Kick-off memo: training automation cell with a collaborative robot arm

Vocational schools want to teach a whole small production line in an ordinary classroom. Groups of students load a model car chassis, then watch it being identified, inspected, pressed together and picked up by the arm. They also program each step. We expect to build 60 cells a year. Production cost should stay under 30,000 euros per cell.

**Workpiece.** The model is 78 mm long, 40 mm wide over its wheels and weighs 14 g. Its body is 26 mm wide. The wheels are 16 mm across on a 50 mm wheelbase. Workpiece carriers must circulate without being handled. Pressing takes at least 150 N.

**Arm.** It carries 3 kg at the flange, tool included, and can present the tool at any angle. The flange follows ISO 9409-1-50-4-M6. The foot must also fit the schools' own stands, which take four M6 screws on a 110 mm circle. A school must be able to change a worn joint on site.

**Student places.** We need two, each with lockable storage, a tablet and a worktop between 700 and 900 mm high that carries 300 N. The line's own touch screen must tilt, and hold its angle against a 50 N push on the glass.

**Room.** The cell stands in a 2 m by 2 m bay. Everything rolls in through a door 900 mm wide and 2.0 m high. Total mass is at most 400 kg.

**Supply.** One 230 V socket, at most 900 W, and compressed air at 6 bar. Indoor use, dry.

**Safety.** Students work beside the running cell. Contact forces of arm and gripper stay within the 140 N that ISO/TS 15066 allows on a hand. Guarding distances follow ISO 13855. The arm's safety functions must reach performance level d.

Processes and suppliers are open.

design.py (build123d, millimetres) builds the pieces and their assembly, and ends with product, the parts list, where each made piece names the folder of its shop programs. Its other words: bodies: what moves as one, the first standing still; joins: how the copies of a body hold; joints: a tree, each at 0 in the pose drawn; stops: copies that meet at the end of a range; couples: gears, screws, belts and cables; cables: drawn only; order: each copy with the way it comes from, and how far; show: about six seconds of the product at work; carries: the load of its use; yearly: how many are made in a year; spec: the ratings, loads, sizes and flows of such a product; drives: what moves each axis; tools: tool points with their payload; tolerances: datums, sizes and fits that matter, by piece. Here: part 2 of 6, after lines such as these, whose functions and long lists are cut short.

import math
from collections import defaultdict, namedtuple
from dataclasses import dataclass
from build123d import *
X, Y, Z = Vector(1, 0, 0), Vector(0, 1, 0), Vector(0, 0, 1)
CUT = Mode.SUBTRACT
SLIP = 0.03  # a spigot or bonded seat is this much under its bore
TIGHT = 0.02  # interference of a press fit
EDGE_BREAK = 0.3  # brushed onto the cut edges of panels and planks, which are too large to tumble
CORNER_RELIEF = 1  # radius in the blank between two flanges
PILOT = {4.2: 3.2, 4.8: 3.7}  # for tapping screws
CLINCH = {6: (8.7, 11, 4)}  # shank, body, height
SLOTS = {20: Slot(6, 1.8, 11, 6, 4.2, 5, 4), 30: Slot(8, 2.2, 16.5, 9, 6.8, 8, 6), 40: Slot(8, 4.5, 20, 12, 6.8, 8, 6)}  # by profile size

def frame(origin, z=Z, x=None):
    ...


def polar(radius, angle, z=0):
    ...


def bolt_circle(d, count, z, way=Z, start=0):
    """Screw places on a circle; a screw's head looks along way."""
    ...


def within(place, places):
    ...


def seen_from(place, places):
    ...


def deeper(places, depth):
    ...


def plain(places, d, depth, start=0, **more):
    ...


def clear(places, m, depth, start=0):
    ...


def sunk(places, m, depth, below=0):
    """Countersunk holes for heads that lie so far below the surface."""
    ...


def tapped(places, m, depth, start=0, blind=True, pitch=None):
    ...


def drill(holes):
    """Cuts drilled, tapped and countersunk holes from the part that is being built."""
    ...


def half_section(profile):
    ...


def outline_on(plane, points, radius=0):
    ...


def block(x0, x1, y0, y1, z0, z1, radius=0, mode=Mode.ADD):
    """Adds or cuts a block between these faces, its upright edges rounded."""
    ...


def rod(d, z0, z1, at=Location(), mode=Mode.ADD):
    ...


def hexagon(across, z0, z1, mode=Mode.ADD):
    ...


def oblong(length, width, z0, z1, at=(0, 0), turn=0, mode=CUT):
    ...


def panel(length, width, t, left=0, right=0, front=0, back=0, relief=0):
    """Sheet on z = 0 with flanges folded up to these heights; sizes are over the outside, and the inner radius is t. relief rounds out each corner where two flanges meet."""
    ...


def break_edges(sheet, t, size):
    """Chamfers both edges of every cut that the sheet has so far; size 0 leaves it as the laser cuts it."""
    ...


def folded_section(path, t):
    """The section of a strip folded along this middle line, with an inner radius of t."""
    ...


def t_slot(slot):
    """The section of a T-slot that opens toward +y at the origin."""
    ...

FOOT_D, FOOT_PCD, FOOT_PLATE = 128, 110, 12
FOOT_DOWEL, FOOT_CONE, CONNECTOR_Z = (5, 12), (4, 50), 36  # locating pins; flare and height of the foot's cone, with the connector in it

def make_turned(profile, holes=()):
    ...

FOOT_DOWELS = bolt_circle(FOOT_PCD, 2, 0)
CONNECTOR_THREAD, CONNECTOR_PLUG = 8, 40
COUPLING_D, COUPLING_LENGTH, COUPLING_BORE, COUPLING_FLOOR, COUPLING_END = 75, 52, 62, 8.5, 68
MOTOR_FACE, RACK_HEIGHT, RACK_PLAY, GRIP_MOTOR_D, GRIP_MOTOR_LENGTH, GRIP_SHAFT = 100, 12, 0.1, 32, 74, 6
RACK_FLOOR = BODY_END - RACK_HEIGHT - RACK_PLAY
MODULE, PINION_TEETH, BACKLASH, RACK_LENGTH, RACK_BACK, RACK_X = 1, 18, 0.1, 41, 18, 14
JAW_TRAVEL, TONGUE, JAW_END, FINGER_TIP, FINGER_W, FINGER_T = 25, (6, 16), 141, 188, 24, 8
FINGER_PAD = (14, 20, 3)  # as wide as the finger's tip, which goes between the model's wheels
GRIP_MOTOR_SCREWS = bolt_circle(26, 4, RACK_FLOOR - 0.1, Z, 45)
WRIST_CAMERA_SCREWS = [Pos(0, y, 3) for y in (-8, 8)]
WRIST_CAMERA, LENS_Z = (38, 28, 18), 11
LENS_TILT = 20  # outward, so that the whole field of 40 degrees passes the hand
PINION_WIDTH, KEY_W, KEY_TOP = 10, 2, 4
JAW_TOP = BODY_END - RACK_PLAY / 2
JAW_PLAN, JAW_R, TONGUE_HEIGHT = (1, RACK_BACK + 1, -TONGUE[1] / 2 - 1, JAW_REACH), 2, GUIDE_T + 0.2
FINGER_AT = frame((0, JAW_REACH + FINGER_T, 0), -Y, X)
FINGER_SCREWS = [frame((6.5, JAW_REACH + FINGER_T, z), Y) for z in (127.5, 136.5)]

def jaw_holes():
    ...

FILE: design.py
def make_jaw():
    """Its tongue runs in the guide plate and is screwed to the rack at z = 0."""
    with BuildPart() as jaw:
        oblong(TONGUE[1], TONGUE[0], 0, TONGUE_HEIGHT, (RACK_X, 0), 90, Mode.ADD)
        block(*JAW_PLAN, TONGUE_HEIGHT, JAW_END - JAW_TOP, JAW_R)
        drill(jaw_holes())
    return jaw.part


def finger_holes():
    return clear(seen_from(FINGER_AT, FINGER_SCREWS), 4, FINGER_T)


def make_finger():
    """A plate on the jaw's end; its root leaves room for the other jaw."""
    (x0, x1), root, half, tip = JAW_PLAN[:2], JAW_TOP + TONGUE_HEIGHT, FINGER_W / 2, FINGER_PAD[0] / 2
    taper, neck = FINGER_TIP - FINGER_PAD[1] - 8, FINGER_TIP - FINGER_PAD[1]
    outline = [(x0, root), (x1, root), (x1, JAW_END), (half, JAW_END + 10), (half, taper), (tip, neck), (tip, FINGER_TIP), (-tip, FINGER_TIP), (-tip, neck), (-half, taper),
               (-half, JAW_END + 4), (x0, JAW_END + 1)]
    with BuildPart() as finger:
        extrude(outline_on(Plane.XY, outline, 1.5), amount=FINGER_T)
        drill(finger_holes())
    return finger.part


def make_finger_pad():
    return make_case(*FINGER_PAD, 1.5)


GRIP_MOTOR_THREADS = tapped([Pos(p.position.X, p.position.Y, 0) for p in GRIP_MOTOR_SCREWS], 3, 6)


def make_gripper_motor():
    with BuildPart() as motor:
        rod(GRIP_MOTOR_D, -GRIP_MOTOR_LENGTH, 0)
        rod(12 - SLIP, 0, 2)
        rod(GRIP_SHAFT + 0.1, -10, 2, mode=CUT)
        drill(GRIP_MOTOR_THREADS)
    return motor.part


def make_gripper_shaft():
    low = RACK_FLOOR + 1 - MOTOR_FACE
    with BuildPart() as shaft:
        rod(GRIP_SHAFT - SLIP, -9.9, low + PINION_WIDTH)
        rod(8, 2.1, low)
        block(0, KEY_TOP - 0.2, (SLIP - KEY_W) / 2, (KEY_W - SLIP) / 2, low, low + PINION_WIDTH)
    return shaft.part


def make_wrist_camera():
    """z runs outward from the coupling, and -y along the tool: lens and lamps look that way, and outward past the hand."""
    wide, long, high = WRIST_CAMERA
    with BuildPart() as camera:
        block(-wide / 2, wide / 2, -long / 2, long / 2, -6, high, 3)
        rod(COUPLING_D, -20, 20, frame((0, 0, -COUPLING_D / 2), Y), CUT)
        for x, d in ((0, 9), (-12, 5), (12, 5)):
            rod(d, -2, 3, Pos(x, -long / 2, LENS_Z) * Rot(90 - LENS_TILT, 0, 0))
        drill(clear(WRIST_CAMERA_SCREWS, 3, 5) + plain(deeper(WRIST_CAMERA_SCREWS, 3 - high), 6.2, high - 3))
    return camera.part


# ---------------------------------------------------------------- trolleys; the origin is on the floor under the middle of the front
SHEET = 1.5
TROLLEY_W, TROLLEY_D, TROLLEY_FLOOR, TROLLEY_TOP, TROLLEY_SETBACK = 550, 325, 100, 750, 25
WORKTOP_W, WORKTOP_D, WORKTOP_T = 700, 375, 32
SIDE_RETURN, SIDE_TOP, RIM = 12, 32, 26  # flanges
GRIP_SLOT, GRIP_Z, HOLE_ROWS, HOLE_PITCH = (160, 48), 656, (278, 612), 45
DOOR_T, DOOR_X, DOOR_Z, APRON_TOP = 5, (-273, 267), (230, 746), 228
HINGE_Z, HINGE_X, HINGE_Y, HINGE_SCREW_X, LOCK_X, LOCK_Z = (285, 490, 695), -279, -7, -250, 240, (285, 695)
DOOR_SWING = 110
MARKER, MARKER_TOP, MARKER_X = (230, 120, 3), 222, (-28, 20)
POST, POST_HEIGHT, POST_Y, POST_X = 30, 305, 155, (122, 33)
TABLET, TABLET_TILT, TABLET_REACH, TABLET_DROP, MOUNT_PIVOT, VESA = (245, 160, 16), 30, 58, 18, 25, 75
TABLET_TURN, LEAD_TURN = (180, -10), (0, -90)  # the lead runs down the left slot of one post and the rear slot of the other
POST_HOLE, POST_PLATE, POST_PLATE_PITCH, POST_LEAD = (32, 6), (100, 8), 80, Pos(-28, 0, 0)  # the post stands on a plate under the worktop
TROLLEY_BAR, TROLLEY_TRACK, CASTOR_INSET = (60, 8), 444, 45  # undocked, the trolley stands a tilt of 12 degrees
POST_CLIP_Z, POST_CLIP = 53, (5, 12)  # holds the right tablet's lead
DOCK_X, DOCK_Z, DOCK_BAR, SLEEVE = 200, 710, (30, 10), (20, 10)
WORKTOP_Z = TROLLEY_TOP + WORKTOP_T
TROLLEY_MIDDLE = (TROLLEY_FLOOR + TROLLEY_TOP) / 2
INSIDE_W = TROLLEY_W - 2 * SHEET
TROLLEY_CASTOR_BAR = (TROLLEY_BAR, INSIDE_W - 8, TROLLEY_TRACK, 10)
SIDE_AT = [frame((side * TROLLEY_W / 2, TROLLEY_D / 2, TROLLEY_MIDDLE), -side * X, -side * Y) for side in (-1, 1)]
FLOOR_AT = Pos(0, TROLLEY_D / 2, TROLLEY_FLOOR)
BACK_AT = frame((0, TROLLEY_D - 2 * SHEET, TROLLEY_MIDDLE), -Y, X)
APRON_AT = frame((0, 2 * SHEET, (TROLLEY_FLOOR + APRON_TOP) / 2), Y, X)
SHELF_AT = frame((0, TROLLEY_D / 2, HOLE_ROWS[0] + RIM / 2), -Z, X)
WORKTOP_AT = Pos(0, WORKTOP_D / 2 - TROLLEY_SETBACK, TROLLEY_TOP)
DOOR_AT = frame((0, 0, 0), -Y, X)


def side_screws(spots):
    return [frame((side * TROLLEY_W / 2, y, z), side * X) for side in (-1, 1) for y, z in spots]


FLOOR_SCREWS = side_screws([(y, TROLLEY_FLOOR + 15) for y in (70, TROLLEY_D - 70)])
APRON_SCREWS = side_screws([(18, z) for z in (125, 205)])
BACK_SCREWS = side_screws([(TROLLEY_D - 18, z) for z in (125, 450, 722)])
SHELF_SCREWS = side_screws([(TROLLEY_D / 2 + k * HOLE_PITCH, HOLE_ROWS[0]) for k in (-2, 2)])
WORKTOP_SCREWS = [frame((x, y, TROLLEY_TOP - SHEET), -Z) for x in (-256, 256) for y in (55, TROLLEY_D - 55)]
LEAF_T = 5
HINGE_LEAF_SCREWS = [frame((-TROLLEY_W / 2 - LEAF_T, 14, z + dz), -X) for z in HINGE_Z for dz in (-10, 10)]
TROLLEY_CASTORS = [Pos(x, y, TROLLEY_FLOOR) for x in (-TROLLEY_TRACK / 2, TROLLEY_TRACK / 2) for y in (CASTOR_INSET, TROLLEY_D - CASTOR_INSET)]
DOCK_SCREWS = [frame((x, TROLLEY_D - 3 * SHEET, DOCK_Z), -Y) for x in (-DOCK_X, DOCK_X)]
BALLAST, BALLAST_AT = (400, 240, 20), Pos(0, TROLLEY_D / 2, TROLLEY_FLOOR + SHEET)  # 15 kg, which keep a loose trolley from tipping
BALLAST_SCREWS = [frame((x, y, -SHEET), -Z) for x in (-150, 150) for y in (-50, 50)]  # from under the floor


def pilots(places, d, start):
    return plain(places, PILOT[d], 3, start)


def make_trolley_side(edge=EDGE_BREAK):
    """One pattern serves both sides: its holes are mirrored front to back."""
    def mirrored(places):
        spots = {(way * (p.position.Y - TROLLEY_D / 2), p.position.Z - TROLLEY_MIDDLE) for p in places for way in (-1, 1)}
        return [Pos(x, y, SHEET) for x, y in sorted(spots)]

    rows = [Pos(0, TROLLEY_D / 2 + k * HOLE_PITCH, z) for k in range(4) for z in HOLE_ROWS]
    with BuildPart() as side:
        add(panel(TROLLEY_D, TROLLEY_TOP - TROLLEY_FLOOR, SHEET, SIDE_RETURN, SIDE_RETURN, 0, SIDE_TOP, CORNER_RELIEF))
        drill(clear(mirrored(FLOOR_SCREWS + APRON_SCREWS + BACK_SCREWS + rows), 4.2, SHEET))
        break_edges(side, SHEET, edge)
        oblong(*GRIP_SLOT, 0, SHEET, (0, GRIP_Z - TROLLEY_MIDDLE))
        drill(plain(mirrored(HINGE_LEAF_SCREWS), PILOT[4.2], SHEET) + clear(seen_from(SIDE_AT[0], WORKTOP_SCREWS[:2]), 4.2, SHEET))
    return side.part


def make_trolley_floor(edge=EDGE_BREAK):
    with BuildPart() as floor:
        add(panel(INSIDE_W, TROLLEY_D - 2 * RIM - 8, SHEET, RIM, RIM, 12, 12, CORNER_RELIEF))
        break_edges(floor, SHEET, edge)
        drill(pilots(seen_from(FLOOR_AT, FLOOR_SCREWS), 4.2, SHEET) + clear(seen_from(FLOOR_AT, TROLLEY_CASTORS), 10, SHEET, -SHEET))
        drill(clear(seen_from(FLOOR_AT, within(BALLAST_AT, BALLAST_SCREWS)), 6, SHEET))
    return floor.part


def ballast_holes():
    return tapped(BALLAST_SCREWS, 6, 12, SHEET)


def make_ballast_plate():
    """Lies on the trolley's floor, over both castor bars."""
    long, wide, thick = BALLAST
    with BuildPart() as plate:
        block(-long / 2, long / 2, -wide / 2, wide / 2, 0, thick)
        chamfer(plate.edges(), EDGE_BREAK)
        drill(ballast_holes())
    return plate.part


def make_trolley_back(edge=EDGE_BREAK):
    with BuildPart() as back:
        add(panel(INSIDE_W, TROLLEY_TOP - TROLLEY_FLOOR - 8, SHEET, RIM, RIM))
        break_edges(back, SHEET, edge)
        oblong(*GRIP_SLOT, 0, SHEET, (0, GRIP_Z - TROLLEY_MIDDLE))
        drill(pilots(seen_from(BACK_AT, BACK_SCREWS), 4.2, SHEET) + clear(seen_from(BACK_AT, DOCK_SCREWS), 8, SHEET))
    return back.part


def make_apron(edge=EDGE_BREAK):
    with BuildPart() as apron:
        add(panel(INSIDE_W, APRON_TOP - TROLLEY_FLOOR, SHEET, RIM, RIM, RIM, RIM, CORNER_RELIEF))
        break_edges(apron, SHEET, edge)
        drill(pilots(seen_from(APRON_AT, APRON_SCREWS), 4.2, SHEET))
    return apron.part


def make_shelf(edge=EDGE_BREAK):
    with BuildPart() as shelf:
        add(panel(INSIDE_W, TROLLEY_D - 2 * RIM - 18, SHEET, RIM, RIM, RIM, RIM, CORNER_RELIEF))
        break_edges(shelf, SHEET, edge)
        drill(pilots(seen_from(SHELF_AT, SHELF_SCREWS), 4.2, SHEET))
    return shelf.part


POST_LENGTH = POST_HEIGHT + WORKTOP_T
POST_PLATE_SCREWS = [frame((x * POST_PLATE_PITCH / 2, y * POST_PLATE_PITCH / 2, -POST_PLATE[1]), -Z) for x in (-1, 1) for y in (-1, 1)]


def post_plate_holes():
    return clear(within(Pos(0, 0, POST_PLATE[1]), POST_PLATE_SCREWS), 4.2, POST_PLATE[1])


def make_post_plate():
    """z = 0 is its underside."""
    side, t = POST_PLATE
    with BuildPart() as plate:
        block(-side / 2, side / 2, -side / 2, side / 2, 0, t, 6)
        drill(post_plate_holes() + clear([Pos(0, 0, t)], 8, t) + plain([POST_LEAD * Pos(0, 0, t)], 14, t))
    return plate.part


def make_post_clip():
    """Grips the post from behind."""
    wall, high = POST_CLIP
    with BuildPart() as clip:
        block(-POST / 2 - wall, POST / 2 + wall, -POST / 2 + 4, POST / 2 + wall, -high / 2, high / 2, 2)
        block(-POST / 2, POST / 2, -POST, POST / 2, -high / 2, high / 2, mode=CUT)
    return clip.part


def make_profile_cap():
    """For profile 40; its peg is pushed into the core hole."""
    with BuildPart() as cap:
        block(-20, 20, -20, 20, 0, 4, 4)
        rod(SLOTS[40].core + 2 * TIGHT, -8, 0)
    return cap.part


def castor_bar_holes(section, track, m):
    return clear([Pos(x, 0, section[1]) for x in (-track / 2, track / 2)], m, section[1])


def make_castor_bar(section, length, track, m):
    """Takes the castors' load out to the side walls."""
    with BuildPart() as bar:
        block(-length / 2, length / 2, -section[0] / 2, section[0] / 2, 0, section[1])
        chamfer(bar.edges(), EDGE_BREAK)
        drill(castor_bar_holes(section, track, m))
    return bar.part


def worktop_holes(k):
    post = Pos(POST_X[k], POST_Y, TROLLEY_TOP) * Rot(0, 0, LEAD_TURN[k])
    screws = plain(WORKTOP_SCREWS, 3, 20, SHEET, blind=True) + plain(within(post, POST_PLATE_SCREWS), 3, 20, POST_PLATE[1], blind=True)
    return [h._replace(place=WORKTOP_AT.inverse() * h.place) for h in screws + plain([post * POST_LEAD * Pos(0, 0, WORKTOP_T)], 10, WORKTOP_T)]


def post_place(k):
    """In the worktop's coordinates."""
    return POST_X[k], POST_Y - WORKTOP_AT.position.Y


def worktop_plan():
    with BuildSketch() as plan:
        RectangleRounded(WORKTOP_W - 1, WORKTOP_D, 2)
    return plan.sketch


def make_worktop(k):
    with BuildPart() as top:
        extrude(worktop_plan(), amount=WORKTOP_T)
        with BuildSketch():
            with Locations(post_place(k)):
                RectangleRounded(POST_HOLE[0], POST_HOLE[0], POST_HOLE[1])
        extrude(amount=WORKTOP_T, mode=CUT)
        drill(worktop_holes(k))
    return top.part


def make_door():
    with BuildPart() as door:
        block(*DOOR_X, *DOOR_Z, 0, DOOR_T, 2)
        with Locations(*[(HINGE_SCREW_X, z) for z in HINGE_Z]):
            Hole(3)
        with BuildSketch():
            with Locations(*[(LOCK_X, z) for z in LOCK_Z]):
                add(lock_section(0.2))
        extrude(amount=DOOR_T, mode=CUT)
    return door.part


def lock_section(play=0):
    """The 19 x 16 double-D of a cam lock."""
    with BuildSketch() as section:
        Circle((19 + play) / 2)
        Rectangle(30, 16 + play, mode=Mode.INTERSECT)
    return section.sketch


LOCK_LENGTH, LOCK_NUT = 20, 3
LOCK_THREAD = tapped([frame((0, 0, -LOCK_LENGTH - 2), -Z)], 6, 12)  # the screw's head is wider than the cam's 8 mm square


def make_lock_barrel():
    with BuildPart() as barrel:
        revolve(half_section([(0, 0), (16, 0), (16, 2), (13, 6), (0, 6)]), Axis.Z)
        extrude(lock_section(), amount=-LOCK_LENGTH)
        Hole(6.05)
    return barrel.part


def make_lock_plug():
    with BuildPart() as plug:
        rod(12, -LOCK_LENGTH - 0.1, 6.1)
        rod(15, 6.1, 8)
        block(-1, 1, -4, 4, -4, 8, mode=CUT)  # keyway
        block(-4, 4, -4, 4, -LOCK_LENGTH - 2, -LOCK_LENGTH)
        drill(LOCK_THREAD)
    return plug.part


def make_lock_cam():
    """Cranked to bear behind the side wall's return."""
    root, tip = -LOCK_LENGTH - 0.1, -DOOR_T - SHEET - 0.5
    with BuildPart() as cam:
        extrude(outline_on(Plane.XZ, [(-8, root), (14, root), (18, tip), (30, tip), (30, tip - 2), (19, tip - 2), (15, root - 2), (-8, root - 2)]), amount=7, both=True)
        block(-4.02, 4.02, -4.02, 4.02, root - 2, root, mode=CUT)
    return cam.part


def make_lock_nut():
    with BuildPart() as nut:
        hexagon(22, -DOOR_T - LOCK_NUT, -DOOR_T)
        Hole(9.5)
    return nut.part


def make_hinge_leaf():
    """About the hinge's axis; its lug stops the open door."""
    wall = -TROLLEY_W / 2 - HINGE_X
    with BuildPart() as leaf:
        block(wall - LEAF_T, wall, 5, 29, -18, 18, 1)
        for z0, z1 in ((-18, -7), (7, 18)):
            rod(8, z0, z1)
            block(wall - LEAF_T, wall, 0, 6, z0, z1)
        rod(3, -7, 7)
        for z0 in (-11, 7):
            extrude(outline_on(Plane.XY.offset(z0).rotated((0, 0, -DOOR_SWING)), [(0, -4), (14, -4), (14, -1), (0, -1)]), amount=4, dir=Z)
        drill(clear(seen_from(Pos(HINGE_X, HINGE_Y, HINGE_Z[0]), HINGE_LEAF_SCREWS[:2]), 4.2, LEAF_T))
    return leaf.part


def make_hinge_tab():
    face, boss = -DOOR_T - HINGE_Y, HINGE_SCREW_X - HINGE_X
    with BuildPart() as tab:
        rod(8, -6.9, 6.9)
        block(0, 8, face - 3, face, -6.9, 6.9)
        with BuildSketch(Plane.XZ.offset(-face)):
            with Locations((boss / 2 + 8, 0)):
                RectangleRounded(boss + 6, 22, 3)
        extrude(amount=3)
        rod(3.06, -7, 7, mode=CUT)
        drill(clear([frame((boss, face - 3, 0), -Y)], 5, 3))
    return tab.part


def make_marker():
    with BuildPart() as marker:
        block(-MARKER[0] / 2, MARKER[0] / 2, -MARKER[1] / 2, MARKER[1] / 2, 0, MARKER[2], 1)
    return marker.part


CASTOR_STEM = 25


def make_castor_fork(height, wheel, stem):
    """z = 0 seats under the floor, and the wheel trails at -x."""
    trail, half = 0.3 * wheel, 0.15 * wheel + 1
    axle = wheel / 2 - height
    with BuildPart() as fork:
        rod(stem, 0, CASTOR_STEM)
        rod(0.55 * wheel, -12, 0)
        for side in (-1, 1):
            legs = [(0.22 * wheel, -12), (-0.4 * wheel, -12), (-trail - 11, axle - 10), (-trail + 11, axle - 10)]
            extrude(outline_on(Plane.XZ.offset(side * (half + 1.25)), legs, 5), amount=1.25, both=True)
        block(-0.36 * wheel, 0.17 * wheel, -half - 2.5, half + 2.5, -15, -12)
        rod(8, -half - 5, half + 5, frame((-trail, 0, axle), Y))
    return fork.part


def make_castor_wheel(height, wheel):
    half = 0.15 * wheel
    with BuildPart() as tyre:
        rod(wheel, -half, half, frame((-0.3 * wheel, 0, wheel / 2 - height), Y))
        fillet(tyre.edges().filter_by(GeomType.CIRCLE), 0.05 * wheel)
        rod(8.05, -half, half, frame((-0.3 * wheel, 0, wheel / 2 - height), Y), CUT)
    return tyre.part


TABLET_AT = Rot(0, 90 - TABLET_TILT, 0) * Pos(TABLET_DROP, 0, TABLET_REACH)  # its back, from the mount's pivot
TABLET_SCREWS = [frame((x, y, -3), -Z) for x in (-VESA / 2, VESA / 2) for y in (-VESA / 2, VESA / 2)]
TABLET_THREADS = tapped(TABLET_SCREWS, 4, 6, 3)


def make_mount_foot():
    """About the pivot; its stud screws into the post."""
    with BuildPart() as foot:
        rod(POST + 2, -MOUNT_PIVOT, -14)
        rod(8, -MOUNT_PIVOT - 16, -MOUNT_PIVOT)
        for y0, y1 in ((-15, -7), (7, 15)):
            rod(26, y0, y1, frame((0, 0, 0), Y))
            block(-11, 11, y0 + 2 * (y0 < 0), y1 - 2 * (y0 > 0), -15, 0)
        rod(8, -7, 7, frame((0, 0, 0), Y))
    return foot.part


def make_mount_head():
    with BuildPart() as head:
        rod(24, -7, 7, frame((0, 0, 0), Y))
        with Locations(Rot(0, 90 - TABLET_TILT, 0)):
            with Locations((0, 0, TABLET_REACH / 2 - 1)):
                Box(20, 14, TABLET_REACH - 2)
        with BuildSketch(Plane(TABLET_AT)):
            RectangleRounded(VESA + 16, VESA + 16, 8)
        extrude(amount=-3)
        rod(8.05, -7, 7, frame((0, 0, 0), Y), CUT)
        drill(clear(within(TABLET_AT, TABLET_SCREWS), 4, 3))
    return head.part


def make_tablet():
    """In a rugged case with corner bumpers; z = 0 is its back and x runs down the screen."""
    wide, high, thick = TABLET
    with BuildPart() as tablet:
        block(-high / 2 + 2, high / 2 - 2, -wide / 2 + 2, wide / 2 - 2, 3, thick - 1, 10)
        block(-high / 2 + 22, high / 2 - 22, -wide / 2 + 35, wide / 2 - 35, 0, 3, 14)
        for x in (-1, 1):
            for y in (-1, 1):
                block(x * (high / 2 - 26), x * high / 2, y * (wide / 2 - 30), y * wide / 2, 1.5, thick, 9)
            block(x * (high / 2 - 9), x * (high / 2 + 3), -25, 25, 1.5, thick + 2, 2)
        block(-high / 2 + 11, high / 2 - 11, -wide / 2 + 14, wide / 2 - 14, thick - 3, thick + 3, mode=CUT)
        drill(TABLET_THREADS)
    return tablet.part


def make_tablet_screen():
    with BuildPart() as screen:
        block(-TABLET[1] / 2 + 12, TABLET[1] / 2 - 12, -TABLET[0] / 2 + 15, TABLET[0] / 2 - 15, TABLET[2] - 3, TABLET[2] - 1.2)
    return screen.part


BIN, BIN_AT = (158, 100, 72), Pos(570, 200, WORKTOP_Z)


def make_bin():
    """Open-fronted storage bin; its scoop looks toward -x."""
    long, wide, high = BIN
    side = lambda w: [(w - long / 2 + 14, w), (long / 2 - 5 - w, w), (long / 2 - 5 - w, high + w), (18 - long / 2 - 3 * w, high + w), (-long / 2 - 3 * w, 0.5 * high + w),
                      (-long / 2 + w, 0.5 * high - w)][: 6 if w else 5]
    with BuildPart() as box:
        extrude(outline_on(Plane.XZ, side(0)), amount=wide / 2 - 3, both=True)
        block(20 - long / 2, long / 2, -wide / 2, wide / 2, high - 9, high, 2)
        for x in (24 - long / 2, long / 2 - 12):
            block(x - 1.5, x + 1.5, -wide / 2, wide / 2, 0, high)
        extrude(outline_on(Plane.XZ, side(2)), amount=wide / 2 - 5, both=True, mode=CUT)
    return box.part


MODEL, MODEL_WHEEL, MODEL_BASE, MODEL_CLEARANCE = (78, 26, 4), (16, 7), 50, 4


def make_model_chassis():
    with BuildPart() as model:
        block(-MODEL[0] / 2, MODEL[0] / 2, -MODEL[1] / 2, MODEL[1] / 2, MODEL_CLEARANCE, MODEL_CLEARANCE + MODEL[2], 5)
        for x in (-MODEL_BASE / 2, MODEL_BASE / 2):
            axle = frame((x, 0, MODEL_WHEEL[0] / 2), Y)
            rod(5, -MODEL[1] / 2 - 1, MODEL[1] / 2 + 1, axle)
            for side in (-1, 1):
                rod(MODEL_WHEEL[0], side * (MODEL[1] / 2 + 1), side * (MODEL[1] / 2 + MODEL_WHEEL[1]), axle)
    return model.part


def make_case(length, width, height, radius=2):
    """A bought unit's plain case, standing on z = 0."""
    with BuildPart() as case:
        block(-length / 2, length / 2, -width / 2, width / 2, 0, height, radius)
    return case.part


# ---------------------------------------------------------------- the two bases; the origin is on the floor under the middle of the front
BASE_W, BASE_L, BASE_FLOOR, BASE_TOP, BASE_Y = 780, 1200, 171, 781, 400  # length
BASE_X = (-402, 390)  # station, robot
PAN_T, PLINTH, BAND_HEIGHT, POST_RETURN, DOOR_SHEET = 2, 65, 55, 60, 1
PORT, PORT_X, PORT_Z = (200, 84), 230, 348
DECK_W, DECK_T, PLANK_W, DECK_PITCH, DECK_X = 770, 32, 200, 50, 5
BASE_MIDDLE = (BASE_FLOOR + BASE_TOP) / 2
DECK_Z = BASE_TOP + DECK_T
PAN_AT, LID_AT = Pos(0, BASE_L / 2, BASE_FLOOR), frame((0, BASE_L / 2, BASE_TOP), -Z, X)
HALF_TURN = Pos(0, BASE_L, 0) * Rot(0, 0, 180)
END_AT = frame((0, PAN_T, BASE_MIDDLE), Y, X)
FLANK_Z, FLANK_FOLD = (BASE_FLOOR + PLINTH + 1, BASE_TOP - BAND_HEIGHT - 1), 15
FLANK_AT = frame((BASE_W / 2 - PAN_T + DOOR_SHEET, BASE_L / 2, sum(FLANK_Z) / 2), -X, -Y)


def all_round(places):
    return places + within(HALF_TURN, places)


def corner_screws(heights, inset=0):
    return all_round([frame((side * (BASE_W / 2 - inset), 36, z), side * X) for side in (-1, 1) for z in heights])


def end_screws(heights):
    return all_round([frame((x, 0, z), -Y) for x in (20 - BASE_W / 2, BASE_W / 2 - 20) for z in heights])


PAN_SCREWS = end_screws((BASE_FLOOR + 18, BASE_FLOOR + PLINTH - 14)) + corner_screws((BASE_FLOOR + 35,))
LID_SCREWS = corner_screws((BASE_TOP - 28,))
FLANK_SCREWS = corner_screws([sum(FLANK_Z) / 2 + 140 * k for k in (-1.5, -0.5, 0.5, 1.5)], PAN_T - DOOR_SHEET)
BAR_SCREWS = [frame((x, PAN_T - DOCK_BAR[1], DOCK_Z), -Y) for x in (20 - BASE_W / 2, BASE_W / 2 - 20)]
BASE_BAR, BASE_TRACK, BASE_CASTOR_Y = (50, 8), 580, 175  # carries the castors, which swivel 8 clear of the levelling feet
BASE_CASTOR_BAR = (BASE_BAR, BASE_W - 10, BASE_TRACK, 12)
BASE_CASTORS = [Pos(x, y, BASE_FLOOR) for x in (-BASE_TRACK / 2, BASE_TRACK / 2) for y in (BASE_CASTOR_Y, BASE_L - BASE_CASTOR_Y)]
FOOT_BAR, FOOT_BAR_LENGTH, FOOT_TRACK, FOOT_INSET = (60, 12), BASE_W - 10, 710, 40  # the levelling feet are screwed into a bar under the pan
FOOT_BAR_AT = Pos(0, FOOT_INSET, BASE_FLOOR - FOOT_BAR[1])
FOOT_BAR_SCREWS = [Pos(x, y, FOOT_BAR[1] + PAN_T) for x in (-300, -100, 100, 300) for y in (-20, 20)]
FOOT_SPINDLES = [Pos(x, 0, FOOT_BAR[1]) for x in (-FOOT_TRACK / 2, FOOT_TRACK / 2)]
DECK_SCREWS = [frame((DECK_X + x, PLANK_W * (k + 0.5), BASE_TOP - SHEET), -Z) for k in range(6) for x in (-340, 340)]
CHASSIS_SCREWS = all_round([frame((x, 24, BASE_TOP - SHEET), -Z) for x in (-300, 0, 300)])
GEAR_PLATE_AT = frame((-100, 600, BASE_FLOOR + PAN_T), Z, Y)  # the station's mounting plate
CONTROLLER, CONTROLLER_AT = (430, 470, 260), Pos(0, 600, BASE_FLOOR + PAN_T)
CONTROLLER_SCREWS = [Pos(x, y, 2) for x in (-230, 230) for y in (-200, 200)]
PLATE_SCREWS = [Pos(x, 45, SHEET) for x in (-260, 260)]
HAND_SLOT, HAND_SLOTS, CORD_D = (110, 28), [frame((x, 155, 0), -Z, X) for x in (300, -300)], 8
PAN_EARTH, STUD, LUG_T, LUG_END = Pos(-300, 960, BASE_FLOOR + PAN_T), (5, 12), 0.8, (9, 0, 8)
MAINS_INLET = frame((-250, 900, BASE_FLOOR), -Z)


def make_base_pan(edge=EDGE_BREAK):
    fixings = within(CONTROLLER_AT, CONTROLLER_SCREWS) + within(GEAR_PLATE_AT, PLATE_SCREWS)
    on_bars = lambda places: seen_from(PAN_AT, all_round(within(FOOT_BAR_AT, places)))
    with BuildPart() as pan:
        add(panel(BASE_W, BASE_L, PAN_T, PLINTH, PLINTH, PLINTH, PLINTH, CORNER_RELIEF))
        break_edges(pan, PAN_T, edge)
        drill(clear(seen_from(PAN_AT, PAN_SCREWS), 4.8, PAN_T) + plain(seen_from(PAN_AT, fixings), PILOT[4.8], 5))
        drill(clear(seen_from(PAN_AT, BASE_CASTORS), 12, PAN_T, -PAN_T) + plain(seen_from(PAN_AT, [MAINS_INLET]), 20.2, PAN_T))
        drill(clear(on_bars(FOOT_SPINDLES), 16, PAN_T, -PAN_T) + clear(on_bars(FOOT_BAR_SCREWS), 6, PAN_T))
        drill(plain(seen_from(PAN_AT, [PAN_EARTH]), STUD[0], PAN_T))
    return pan.part


def foot_bar_holes():
    return tapped(FOOT_SPINDLES, 16, FOOT_BAR[1], blind=False) + tapped(FOOT_BAR_SCREWS, 6, FOOT_BAR[1], PAN_T, blind=False)


def make_foot_bar():
    with BuildPart() as bar:
        block(-FOOT_BAR_LENGTH / 2, FOOT_BAR_LENGTH / 2, -FOOT_BAR[0] / 2, FOOT_BAR[0] / 2, 0, FOOT_BAR[1])
        chamfer(bar.edges(), EDGE_BREAK)
        drill(foot_bar_holes())
    return bar.part


def make_base_top(edge=EDGE_BREAK):
    with BuildPart() as top:
        add(panel(BASE_W, BASE_L, PAN_T, BAND_HEIGHT, BAND_HEIGHT, BAND_HEIGHT, BAND_HEIGHT, CORNER_RELIEF))
        for y0, y1 in ((-530, -40), (40, 530)):
            block(-300, 300, y0, y1, 0, PAN_T, 30, CUT)
        break_edges(top, PAN_T, edge)
        drill(plain(seen_from(LID_AT, seen_from(BASE_AT[1], deeper([REAR_PORT], DECK_T))), DECK_PORT, PAN_T))
        drill(clear(seen_from(LID_AT, LID_SCREWS), 4.8, PAN_T) + clear(seen_from(LID_AT, DECK_SCREWS + CHASSIS_SCREWS), 6, 4, -2))
    return top.part


def make_base_end(edge=EDGE_BREAK):
    near = lambda places: seen_from(END_AT, [p for p in places if p.position.Y < BASE_L / 2])
    with BuildPart() as end:
        add(panel(BASE_W - 2 * PAN_T, BASE_TOP - BASE_FLOOR - 4 * PAN_T, SHEET, POST_RETURN, POST_RETURN))
        break_edges(end, SHEET, edge)
        oblong(PORT[0] - 12, PORT[1] - 12, 0, SHEET, (PORT_X, BASE_MIDDLE - PORT_Z))
        drill(plain(near(PAN_SCREWS + LID_SCREWS + FLANK_SCREWS), PILOT[4.8], 4) + plain(near(BAR_SCREWS), CLINCH[6][0], SHEET, DOCK_BAR[1]))
    return end.part


def make_base_flank(edge=EDGE_BREAK):
    """Braces the base lengthwise; its long edges are folded in between the ends' returns."""
    height = FLANK_Z[1] - FLANK_Z[0]
    with BuildPart() as flank:
        add(panel(BASE_L - 2 * (POST_RETURN + 5), height, DOOR_SHEET, 0, 0, FLANK_FOLD, FLANK_FOLD))
        block(6 - BASE_L / 2, BASE_L / 2 - 6, 3 * DOOR_SHEET - height / 2, height / 2 - 3 * DOOR_SHEET, 0, DOOR_SHEET, 3)
        break_edges(flank, DOOR_SHEET, edge)
        for place in HAND_SLOTS:
            oblong(*HAND_SLOT, 0, DOOR_SHEET, tuple(place.position)[:2])
        drill(clear(seen_from(FLANK_AT, [p for p in FLANK_SCREWS if p.position.X > 0]), 4.8, DOOR_SHEET))
    return flank.part


def make_edge_guard(hole, t):
    """Lines a hand hole; z = 0 is the sheet's outer face."""
    long, wide = hole
    with BuildPart() as guard:
        oblong(long + 5, wide + 5, 0, 1.5, mode=Mode.ADD)
        oblong(long, wide, -t, 0, mode=Mode.ADD)
        oblong(long + 1.2, wide + 1.2, -t - 2, -t, mode=Mode.ADD)
        oblong(long - 4, wide - 4, -t - 2, 1.5)
    return guard.part


def make_earth_stud():
    with BuildPart() as stud:
        rod(STUD[0], 0, STUD[1])
        chamfer(stud.edges().sort_by(Axis.Z)[-1], 0.6)
    return stud.part


def make_earth_lug():
    """Ring terminal, with its crimped barrel turned up."""
    with BuildPart() as lug:
        oblong(17, 10, 0, LUG_T, (3.5, 0), mode=Mode.ADD)
        rod(4, LUG_T, LUG_END[2], Pos(LUG_END[0], 0, 0))
        Hole(2.65)
    return lug.part


def make_mains_plug():
    """CEE 7/7; the cord enters at z = 0."""
    with BuildPart() as plug:
        revolve(half_section([(0, 0), (7, 0), (9, 18), (18.5, 30), (18.5, 52), (0, 52)]), Axis.Z)
        for x in (-9.5, 9.5):
            rod(4.8, 52, 71, Pos(x, 0, 0))
    return plug.part


def make_port_cover():
    """Rubber membrane grommet; z = 0 is the panel's outer face."""
    with BuildPart() as cover:
        oblong(*PORT, 0, 4, mode=Mode.ADD)
        oblong(PORT[0] - 12, PORT[1] - 12, -SHEET, 0, mode=Mode.ADD)
        oblong(PORT[0] - 10.5, PORT[1] - 10.5, -SHEET - 2, -SHEET, mode=Mode.ADD)
        oblong(PORT[0] - 18, PORT[1] - 18, 1.5, 4)
        oblong(PORT[0] - 18, PORT[1] - 18, -4, 0)
    return cover.part


BAR_MIDDLE, BAR_LENGTH = sum(BASE_X) / 2, BASE_X[1] - BASE_X[0] + BASE_W - 4
BAR_AT = frame((BAR_MIDDLE, BASE_Y + PAN_T, DOCK_Z), -Y, X)
TROLLEY_AT = [Pos(side * WORKTOP_W / 2, TROLLEY_SETBACK, 0) for side in (-1, 1)]
BASE_AT = [Pos(x, BASE_Y, 0) for x in BASE_X]
DOCK_GAP = BASE_Y + PAN_T - DOCK_BAR[1] - TROLLEY_SETBACK - TROLLEY_D + 2 * SHEET


def docking_bar_holes():
    trolleys = [p for at in TROLLEY_AT for p in deeper(within(at, DOCK_SCREWS), SHEET + DOCK_GAP)]
    return clear(seen_from(BAR_AT, [p for at in BASE_AT for p in within(at, BAR_SCREWS)]), 6, DOCK_BAR[1]) + tapped(seen_from(BAR_AT, trolleys), 8, DOCK_BAR[1],
            blind=False)


def make_docking_bar():
    with BuildPart() as bar:
        block(-BAR_LENGTH / 2, BAR_LENGTH / 2, -DOCK_BAR[0] / 2, DOCK_BAR[0] / 2, 0, DOCK_BAR[1])
        chamfer(bar.edges(), EDGE_BREAK)
        drill(docking_bar_holes())
    return bar.part


def make_levelling_foot():
    with BuildPart() as foot:
        revolve(half_section([(0, 0), (40, 0), (40, 6), (14, 20), (8, 22), (8, BASE_FLOOR + 24), (0, BASE_FLOOR + 24)]), Axis.Z)
    return foot.part


def make_gland():
    with BuildPart() as gland:
        rod(20, -10, 0)
        hexagon(24, 0, 6)
        rod(22, 6, 24)
        Hole(CORD_D / 2 + 0.05)
    return gland.part


def make_blanking_plug():
    with BuildPart() as plug:
        rod(20, -10, 0)
        hexagon(24, 0, 4)
    return plug.part


def make_grommet(hole, t=SHEET):
    """z = 0 is the sheet's outer face."""
    r, bore = hole / 2, hole / 2 - 1.8
    return make_turned([(bore, 1.5), (r + 2, 1.5, 0.5), (r + 2, 0), (r, 0), (r, -t), (r + 0.6, -t), (r - 0.5, -t - 2), (bore, -t - 2)])


def make_gland_nut():
    with BuildPart() as nut:
        hexagon(26, 0, 5)
        Hole(10)
    return nut.part


def make_controller():
    long, wide, high = CONTROLLER
    with BuildPart() as box:
        block(-long / 2, long / 2, -wide / 2, wide / 2, 0, high, 8)
        block(-long / 2 - 28, long / 2 + 28, -wide / 2 + 15, wide / 2 - 15, 0, 2, 5)
        drill(clear(CONTROLLER_SCREWS, 4.8, 2))
    return box.part


ARM_X, ARM_Y, ARM_Z = 118, 1350, 1090
DECK_PORT, REAR_PORT = 28, Pos(ARM_X, ARM_Y + PLANK_W, DECK_Z)  # for the cables of arm, pendant and mast camera
PLANK_AT = [frame((BASE_X[1] + DECK_X - DECK_W / 2, BASE_Y + PLANK_W * (k + 0.5), BASE_TOP), X, Y) for k in range(6)]


def plank_section():
    with BuildSketch() as section:
        with Locations((0, DECK_T / 2)):
            RectangleRounded(PLANK_W, DECK_T, 1.5)
            with GridLocations(2 * DECK_PITCH, 1, 2, 1):
                RectangleRounded(24, DECK_T - 6, 2, mode=CUT)
        with Locations((0, DECK_T)):
            with GridLocations(DECK_PITCH, 1, 4, 1):
                add(t_slot(SLOTS[40]), mode=CUT)
        with Locations((0, 10)):
            with GridLocations(DECK_PITCH, 1, 4, 1):
                RectangleRounded(20, 14, 2, mode=CUT)
        for side in (-1, 1):
            with Locations((side * PLANK_W / 2, DECK_T / 2)):
                add(t_slot(SLOTS[30]), rotation=-90 * side, mode=CUT)
        with Locations((0, 22)):
            RectangleRounded(22, 14, 2, mode=CUT)
    return section.sketch

def plank_holes(port):
    threads = tapped(seen_from(PLANK_AT[0], within(BASE_AT[1], DECK_SCREWS[:2])), 6, 15.5, SHEET, blind=False)
    return threads + plain(seen_from(PLANK_AT[5], [REAR_PORT] * port), DECK_PORT, DECK_T)


def make_plank(port):
    with BuildPart() as plank:
        extrude(plank_section(), amount=DECK_W)
        chamfer(plank.faces().filter_by(Plane.XY).edges(), EDGE_BREAK)
        drill(plank_holes(port))
    return plank.part


DECK_EDGE_AT = frame((0, BASE_Y, BASE_TOP + DECK_T / 2), -Y, X)  # on the slot in the deck's front edge
STRAP, STRAP_X, EDGE_SCREWS_X = (105, 30, 5), 138, (420, 455, 765)
STRAP_SCREWS = [Pos(x, 0, STRAP[2]) for x in (-20, 20)]


def make_deck_strap():
    with BuildPart() as strap:
        block(-STRAP[0] / 2, STRAP[0] / 2, -STRAP[1] / 2, STRAP[1] / 2, 0, STRAP[2], 2)
        drill(clear(STRAP_SCREWS, 6, STRAP[2]))
    return strap.part


PENDANT, PENDANT_AT = (300, 231, 50), Pos(570, 1100, DECK_Z) * Rot(0, 0, 90)


def make_pendant():
    """The arm's teach pendant; its cable leaves at +y."""
    long, wide, high = PENDANT
    with BuildPart() as pendant:
        block(-long / 2, long / 2, -wide / 2, wide / 2, 0, high, 20)
        fillet(pendant.edges().group_by(Axis.Z)[-1], 6)
        block(-130, 130, 15 - wide / 2, 178 - wide / 2, high - 2, high, 2, CUT)
    return pendant.part


def make_pendant_stop():
    return make_turned([(0, 0), (10, 0), (10, 8), (16, 8), (16, 14), (11, 19), (0, 20)])


# ---------------------------------------------------------------- control cabinet, pedestal and mast
CABINET, CABINET_X = (700, 220, 265), 430
ISOLATOR_X, ISOLATOR_Z = 611, 948
CABINET_MIDDLE = DECK_Z + CABINET[2] / 2
CABINET_AT = frame((CABINET_X, BASE_Y, CABINET_MIDDLE), Y, X)
CABINET_END_AT = [frame((CABINET_X + side * CABINET[0] / 2, BASE_Y + CABINET[1] / 2 + SHEET, CABINET_MIDDLE), -side * X, Y) for side in (-1, 1)]
CABINET_LID_AT = frame((CABINET_X, BASE_Y + CABINET[1], CABINET_MIDDLE), -Y, X)
CABINET_PLATE_AT = Pos(CABINET_X, BASE_Y + 80, DECK_Z + SHEET)
CABINET_SCREWS = [Pos(CABINET_X + x, BASE_Y + DECK_PITCH / 2, DECK_Z + SHEET) for x in (-260, 260)]
CABINET_LID_SCREWS = [frame((CABINET_X + side * CABINET[0] / 2, BASE_Y + CABINET[1] - 12, CABINET_MIDDLE + z), side * X) for side in (-1, 1) for z in (-95, 95)]
CABINET_PORT = Pos(ARM_X, BASE_Y + 150, DECK_Z + SHEET)
ISOLATOR_AT = frame((ISOLATOR_X, BASE_Y, ISOLATOR_Z), -Y, X)
BUTTON_HOLE = 22.3
LID_STOP_AT, RESET_AT = [frame((CABINET_X + 305, BASE_Y + CABINET[1], DECK_Z + z), Y, X) for z in (210, 140)]  # at the robot's open side
SHELL_EARTH, LID_EARTH = Pos(CABINET_X - 320, BASE_Y + 190, DECK_Z + SHEET), frame((CABINET_X - 300, BASE_Y + CABINET[1] - SHEET, DECK_Z + 225), -Y, X)
MOUNTING_PLATE, RAIL_LENGTH, RAIL_Z = (560, 210, 62), 520, 125
RAIL_SCREWS = [frame((x, SHEET + 1, RAIL_Z), Y) for x in (-250, 250)]


def make_cabinet_shell(edge=EDGE_BREAK):
    floor = CABINET_SCREWS + within(CABINET_PLATE_AT, deeper(PLATE_SCREWS, SHEET))
    with BuildPart() as shell:
        add(panel(CABINET[0], CABINET[2], SHEET, 0, 0, CABINET[1], CABINET[1]))
        break_edges(shell, SHEET, edge)
        drill(clear(seen_from(CABINET_AT, floor), 6, SHEET) + plain(seen_from(CABINET_AT, [CABINET_PORT]), DECK_PORT + 4,
                SHEET) + plain(seen_from(CABINET_AT, [ISOLATOR_AT]), BUTTON_HOLE, SHEET))
        drill(plain(seen_from(CABINET_AT, [SHELL_EARTH]), STUD[0], SHEET))
    return shell.part


def make_cabinet_end(edge=EDGE_BREAK):
    """Welded into the shell; one pattern serves both ends."""
    with BuildPart() as end:
        block(-CABINET[1] / 2, CABINET[1] / 2 - SHEET, SHEET - CABINET[2] / 2, CABINET[2] / 2 - SHEET, 0, SHEET, SHEET)
        break_edges(end, SHEET, edge)
        drill(clear(seen_from(CABINET_END_AT[0], CABINET_LID_SCREWS[:2]), 4.2, SHEET))
    return end.part


def make_cabinet_lid(edge=EDGE_BREAK):
    with BuildPart() as lid:
        add(panel(CABINET[0] - 2 * SHEET, CABINET[2] - 2 * SHEET - 1, SHEET, 22, 22, 12, 12, CORNER_RELIEF))
        with BuildSketch():
            with GridLocations(90, 14, 6, 4):
                SlotOverall(70, 4)
        extrude(amount=SHEET, mode=CUT)
        break_edges(lid, SHEET, edge)
        drill(pilots(seen_from(CABINET_LID_AT, CABINET_LID_SCREWS), 4.2, SHEET) + plain(seen_from(CABINET_LID_AT, [LID_EARTH]), STUD[0], SHEET))
        drill(plain(seen_from(CABINET_LID_AT, [LID_STOP_AT, RESET_AT]), BUTTON_HOLE, SHEET))
    return lid.part


UPRIGHT_AT = frame((0, 0, MOUNTING_PLATE[1] / 2), Y, X)


def make_mounting_plate():
    with BuildPart() as plate:
        add(panel(*MOUNTING_PLATE[:2], SHEET, 0, 0, 12, MOUNTING_PLATE[2]))
        drill(clear(seen_from(UPRIGHT_AT, PLATE_SCREWS), 6, SHEET) + pilots(seen_from(UPRIGHT_AT, RAIL_SCREWS), 4.2, 1))
    return plate.part


def make_din_rail():
    """Top hat rail 35 x 7.5 to EN 60715, along x."""
    half = [(13.5, 0), (13.5, 6.5), (17.5, 6.5), (17.5, 7.5), (12.5, 7.5), (12.5, 1)]
    with BuildPart() as rail:
        extrude(outline_on(Plane.YZ, [*half, *[(-y, z) for y, z in half[::-1]]]), amount=RAIL_LENGTH / 2, both=True)
        drill(clear([Pos(p.position.X, 0, 1) for p in RAIL_SCREWS], 4.2, 1))
    return rail.part


def make_rail_unit(width, height, depth):
    """A unit that snaps over the rail's two flanges."""
    with BuildPart() as unit:
        block(-width / 2, width / 2, -height / 2, height / 2, 7.5, 0.7 * depth)
        block(-width / 2, width / 2, -22.5, 22.5, 0.7 * depth, depth)
        for side in (-1, 1):
            block(-width / 2, width / 2, side * 17.55, side * 19, 5, 7.5)
            block(-width / 2, width / 2, side * 17, side * 19, 5, 6.45)
    return unit.part


def make_isolator_plate():
    with BuildPart() as plate:
        block(-18, 18, -18, 28, 0, 5, 2)
        rod(22, -14, 0)
        Hole(4)
    return plate.part


def make_isolator_knob():
    with BuildPart() as knob:
        rod(35, 5, 13)
        block(-5, 5, -19, 19, 13, 28, 4)
        rod(7.9, -14, 5)
    return knob.part


def make_isolator_body():
    with BuildPart() as body:
        block(-24, 24, -28, 28, -62, -SHEET, 4)
        rod(22, -15, -SHEET, mode=CUT)
    return body.part


COLUMN, COLUMN_PITCH, PEDESTAL_T, PEDESTAL_FOOT, PEDESTAL_TOP = 80, 40, 12, (160, 180), 136
COLUMN_LENGTH = ARM_Z - DECK_Z - 2 * PEDESTAL_T
PEDESTAL_SCREWS = [Pos(x, y, PEDESTAL_T) for x in (-62, 62) for y in (-1.5 * DECK_PITCH, 1.5 * DECK_PITCH)]


def column_screws(z, way):
    return [frame((x, y, z), way) for x in (-COLUMN_PITCH / 2, COLUMN_PITCH / 2) for y in (-COLUMN_PITCH / 2, COLUMN_PITCH / 2)]


def column_section():
    with BuildSketch() as section:
        RectangleRounded(COLUMN, COLUMN, 4)
        for x in (-COLUMN_PITCH / 2, COLUMN_PITCH / 2):
            for turn in range(0, 360, 90):
                add(Rot(0, 0, turn) * Pos(x, COLUMN / 2) * t_slot(SLOTS[40]), mode=CUT)
        with GridLocations(COLUMN_PITCH, COLUMN_PITCH, 2, 2):
            Circle(SLOTS[40].core / 2, mode=CUT)
        RectangleRounded(24, 50, 4, mode=CUT)
        RectangleRounded(50, 24, 4, mode=CUT)
    return section.sketch


def column_holes():
    return [h._replace(blind=False, depth=h.thread_depth) for h in tapped(column_screws(0, -Z) + column_screws(COLUMN_LENGTH, Z), 8, 22)]


def make_column():
    with BuildPart() as column:
        extrude(column_section(), amount=COLUMN_LENGTH)
        drill(column_holes())
    return column.part


def pedestal_holes(top):
    if top:
        dowels = plain(deeper(FOOT_DOWELS, -PEDESTAL_T), FOOT_DOWEL[0] - TIGHT, PEDESTAL_T, ream=True)
        return sunk(column_screws(PEDESTAL_T, Z), 8, PEDESTAL_T) + tapped(bolt_circle(FOOT_PCD, 4, PEDESTAL_T, Z, 45), 6, PEDESTAL_T, blind=False) + dowels
    return sunk(column_screws(0, -Z), 8, PEDESTAL_T) + clear(PEDESTAL_SCREWS, 6, PEDESTAL_T)


def make_pedestal_plate(top):
    long, wide = (PEDESTAL_TOP, PEDESTAL_TOP) if top else PEDESTAL_FOOT
    with BuildPart() as plate:
        block(-long / 2, long / 2, -wide / 2, wide / 2, 0, PEDESTAL_T, 10)
        drill(pedestal_holes(top))
    return plate.part


def make_arm_connector():
    """Keyed bulkhead socket in the side of the arm's foot, with the robot cable's plug in it."""
    with BuildPart() as connector:
        rod(20, -CONNECTOR_THREAD, 0)
        hexagon(24, 0, 5)
        rod(17, 5, CONNECTOR_PLUG)
    return connector.part


MAST, MAST_X, MAST_Y, MAST_TOP, MAST_FOOT, MAST_HEAD_Z = 40, 382, 1582, 1765, (110, 90, 12), 1722
MAST_LENGTH = MAST_TOP - DECK_Z - MAST_FOOT[2]
MAST_SLOT = -7  # from the mast to the deck's last slot
MAST_SCREWS = [Pos(x, MAST_SLOT + y, MAST_FOOT[2]) for x in (-38, 38) for y in (0, -DECK_PITCH)]
HEAD_BRACKET, BALL_HEAD = (38, 40, 3), 70


def mast_foot_holes():
    return sunk([frame((0, 0, 0), -Z)], 8, MAST_FOOT[2]) + clear(MAST_SCREWS, 6, MAST_FOOT[2])


def make_mast_foot():
    with BuildPart() as foot:
        block(-MAST_FOOT[0] / 2, MAST_FOOT[0] / 2, MAST / 2 - MAST_FOOT[1], MAST / 2, 0, MAST_FOOT[2], 5)
        drill(mast_foot_holes())
    return foot.part


HEAD_BRACKET_AT = frame((MAST / 2 + HEAD_BRACKET[2] - HEAD_BRACKET[0] / 2, -MAST / 2 - HEAD_BRACKET[2], 0), Y, X)
HEAD_BRACKET_SCREWS = [frame((0, -MAST / 2 - HEAD_BRACKET[2], 0), -Y), frame((MAST / 2 + HEAD_BRACKET[2], 0, 0), X, Y)]


def make_head_bracket():
    with BuildPart() as bracket:
        add(panel(*HEAD_BRACKET, 0, HEAD_BRACKET[0]))
        drill(clear(seen_from(HEAD_BRACKET_AT, HEAD_BRACKET_SCREWS), 6, HEAD_BRACKET[2]))
    return bracket.part


def make_ball_head():
    """M6 stud below, 1/4-20 stud on top."""
    with BuildPart() as head:
        revolve(half_section([(0, -12), (3, -12), (3, 0), (17, 0), (17, 12), (14, 16), (14, 36), (9, 42), (4, 43), (4, BALL_HEAD - 14), (22, BALL_HEAD - 14, 2),
                              (22, BALL_HEAD - 4, 2), (10, BALL_HEAD - 4), (10, BALL_HEAD), (3.175, BALL_HEAD), (3.175, BALL_HEAD + 5), (0, BALL_HEAD + 5)]), Axis.Z)
        rod(9, 10, 34, frame((0, 0, 22), Y))
    return head.part


def make_mast_camera():
    with BuildPart() as camera:
        oblong(86, 24, 0, 22, turn=90, mode=Mode.ADD)
        fillet(camera.edges().group_by(Axis.Z)[-1], 4)
        rod(6.35, 0, 6, mode=CUT)
    return camera.part


# ---------------------------------------------------------------- station chassis, in its base's coordinates
CHASSIS_W, CHASSIS_TOP, CHASSIS_T, SLOPE_TOP_X, CHASSIS_RETURN = 804, 918, 2, -253, 40
TROUGH_X, TROUGH_Z, TROUGH_T = (-188, 166), 900, 3
LANE_X, NOTCH_W, SQUARE_X, SQUARE_Z, SQUARE = (-80, 80), 100, 112, 813, 16
LINK_X, LINK_Z, LINK_HOLE = (160, 180), 910, 5  # holes for the straps to a next station
CHASSIS_HEIGHT = CHASSIS_TOP - BASE_TOP
CHASSIS_END_AT = [frame((0, y, BASE_TOP + CHASSIS_HEIGHT / 2), way, X) for y, way in ((0, Y), (BASE_L, -Y))]
SKIN_LENGTH = BASE_L - 2 * CHASSIS_T
SLOPE = math.degrees(math.atan2(CHASSIS_HEIGHT, SLOPE_TOP_X + CHASSIS_W / 2))
SLOPE_NORMAL = polar(1, 90 + SLOPE).rotate(Axis.X, 90)
CONSOLE_STOPS = [frame(((SLOPE_TOP_X - CHASSIS_W / 2) / 2, y, BASE_TOP + CHASSIS_HEIGHT / 2), SLOPE_NORMAL, Y) for y in (100, 900)]
PANEL_STOP_AT = Pos(350, 550, CHASSIS_TOP)  # beside the touch panel
COVER_EYE = frame((CHASSIS_W / 2, 114, BASE_TOP + CHASSIS_HEIGHT / 2), X)
AIR_UNIT_AT, AIR_UNIT, AIR_AXIS, AIR_OUTLET = frame((250, BASE_L, 865), Y, -X), (42, 40, 56), 32, 16  # outside on the rear end, in reach
AIR_UNIT_SCREWS, AIR_INLET = [Pos(x, 0, 2) for x in (-72, 31)], (-1.5 * AIR_UNIT[0], 0, AIR_AXIS)
PRESS_PORT = Pos(185, 975, CHASSIS_TOP)  # for the press's hoses and leads
BRIDGE, DEFLECTOR, WEAR_STRIP = (60, 12, 68), (260, 34, 5), (15, 5)
BRIDGE_AT = Pos(0, CHASSIS_T + BRIDGE[1] / 2, TROUGH_Z)
BRIDGE_SCREWS = [frame((x, 0, -TROUGH_T), -Z) for x in (-18, 18)]
DEFLECTOR_SCREWS = [Pos(x, 0, BRIDGE[2] + DEFLECTOR[2]) for x in (-18, 18)]
WEAR_STRIP_AT = Pos(0, DEFLECTOR[1] - WEAR_STRIP[0] / 2 - BRIDGE_AT.position.Y, -WEAR_STRIP[1] / 2)
WEAR_STRIP_SCREWS = [Pos(side * x, 0, WEAR_STRIP[1] / 2 + DEFLECTOR[2]) for side in (-1, 1) for x in (80, 100, 120)]


def make_chassis_end(k, edge=EDGE_BREAK):
    half = CHASSIS_W / 2
    with BuildPart() as end:
        add(panel(CHASSIS_W - 60, CHASSIS_HEIGHT, CHASSIS_T, 0, 0, *((0, CHASSIS_RETURN), (CHASSIS_RETURN, 0))[k]))
        up = (-1, 1)[k]
        lift = lambda x, z: (x, up * (z - BASE_TOP - CHASSIS_HEIGHT / 2))
        low = BASE_TOP + 2 * CHASSIS_T + CORNER_RELIEF
        toe = -half + (low - BASE_TOP) / math.tan(math.radians(SLOPE))
        extrude(outline_on(Plane.XY, [lift(-half, low), lift(half, low), lift(half, CHASSIS_TOP), lift(-half, CHASSIS_TOP)][::up]), amount=CHASSIS_T, dir=Z)
        extrude(outline_on(Plane.XY, [lift(-half - 1, low), lift(toe, low), lift(SLOPE_TOP_X, CHASSIS_TOP), lift(-half - 1, CHASSIS_TOP)]), amount=CHASSIS_T, dir=Z,
                mode=CUT)
        for side, x in zip((-1, 1), LANE_X):
            block(x - NOTCH_W / 2, x + NOTCH_W / 2, lift(0, TROUGH_Z)[1], lift(0, CHASSIS_TOP + 5)[1], 0, CHASSIS_T, 1, CUT)
            block(side * SQUARE_X - SQUARE / 2, side * SQUARE_X + SQUARE / 2, lift(0, SQUARE_Z - SQUARE / 2)[1], lift(0, SQUARE_Z + SQUARE / 2)[1], 0, CHASSIS_T, 1, CUT)
        break_edges(end, CHASSIS_T, edge)
        drill(plain([Pos(*lift(side * link, LINK_Z), CHASSIS_T) for side in (-1, 1) for link in LINK_X], LINK_HOLE, CHASSIS_T))
        drill(pilots(seen_from(CHASSIS_END_AT[k], CHASSIS_SCREWS[3 * k:3 * k + 3]), 4.8, SHEET))
        if k:
            air = CHASSIS_END_AT[k].inverse() * AIR_UNIT_AT
            drill(plain([air], AIR_OUTLET, CHASSIS_T) + pilots(within(air, AIR_UNIT_SCREWS), 4.8, 2))
    return end.part


def make_air_unit():
    """Shut-off valve and filter regulator on their wall bracket, at z = 0; y is up, and the air leaves through the wall."""
    wide, high, deep = AIR_UNIT
    upright = frame((0, 0, AIR_AXIS), Y)
    with BuildPart() as unit:
        block(-81, 40, -high / 2, high / 2, 0, 2, 3)
        block(AIR_INLET[0], wide / 2, -high / 2, high / 2, 2, deep, 3)
        rod(AIR_OUTLET - 3, -12, 0)
        rod(34, high / 2, high / 2 + 35, upright)  # pressure knob
        rod(30, high / 2, high / 2 + 20, Pos(-wide, 0, 0) * upright)  # shut-off knob
        rod(36, -high / 2 - 55, -high / 2, upright)  # bowl
        rod(10, -high / 2 - 68, -high / 2, upright)  # drain
        drill(clear(AIR_UNIT_SCREWS, 4.8, 2))
    return unit.part


CONSOLE_AT = frame((TROUGH_X[0], BASE_L / 2, CHASSIS_TOP), -Z, X)
COVER_AT = frame((TROUGH_X[1], BASE_L / 2, CHASSIS_TOP), -Z, X)
SKIN_LEG = CHASSIS_TOP - TROUGH_Z + 12


def make_skin(path, holes, edge):
    """Sheet folded along the station; its top lies on z = 0 and its legs rise to +z."""
    with BuildPart() as skin:
        extrude(Plane.XZ * folded_section(path, SHEET), amount=SKIN_LENGTH / 2, both=True)
        break_edges(skin, SHEET, edge)
        drill(holes)
    return skin.part


def make_console(edge=EDGE_BREAK):
    t, run = SHEET / 2, (CHASSIS_HEIGHT - 6) / math.tan(math.radians(SLOPE))
    knee = SLOPE_TOP_X - TROUGH_X[0] + t * math.tan(math.radians(SLOPE / 2))
    return make_skin([(-t, SKIN_LEG), (-t, t), (knee, t), (knee - run, CHASSIS_HEIGHT - 6 + t)], plain(seen_from(CONSOLE_AT, CONSOLE_STOPS), BUTTON_HOLE, 3, -1), edge)
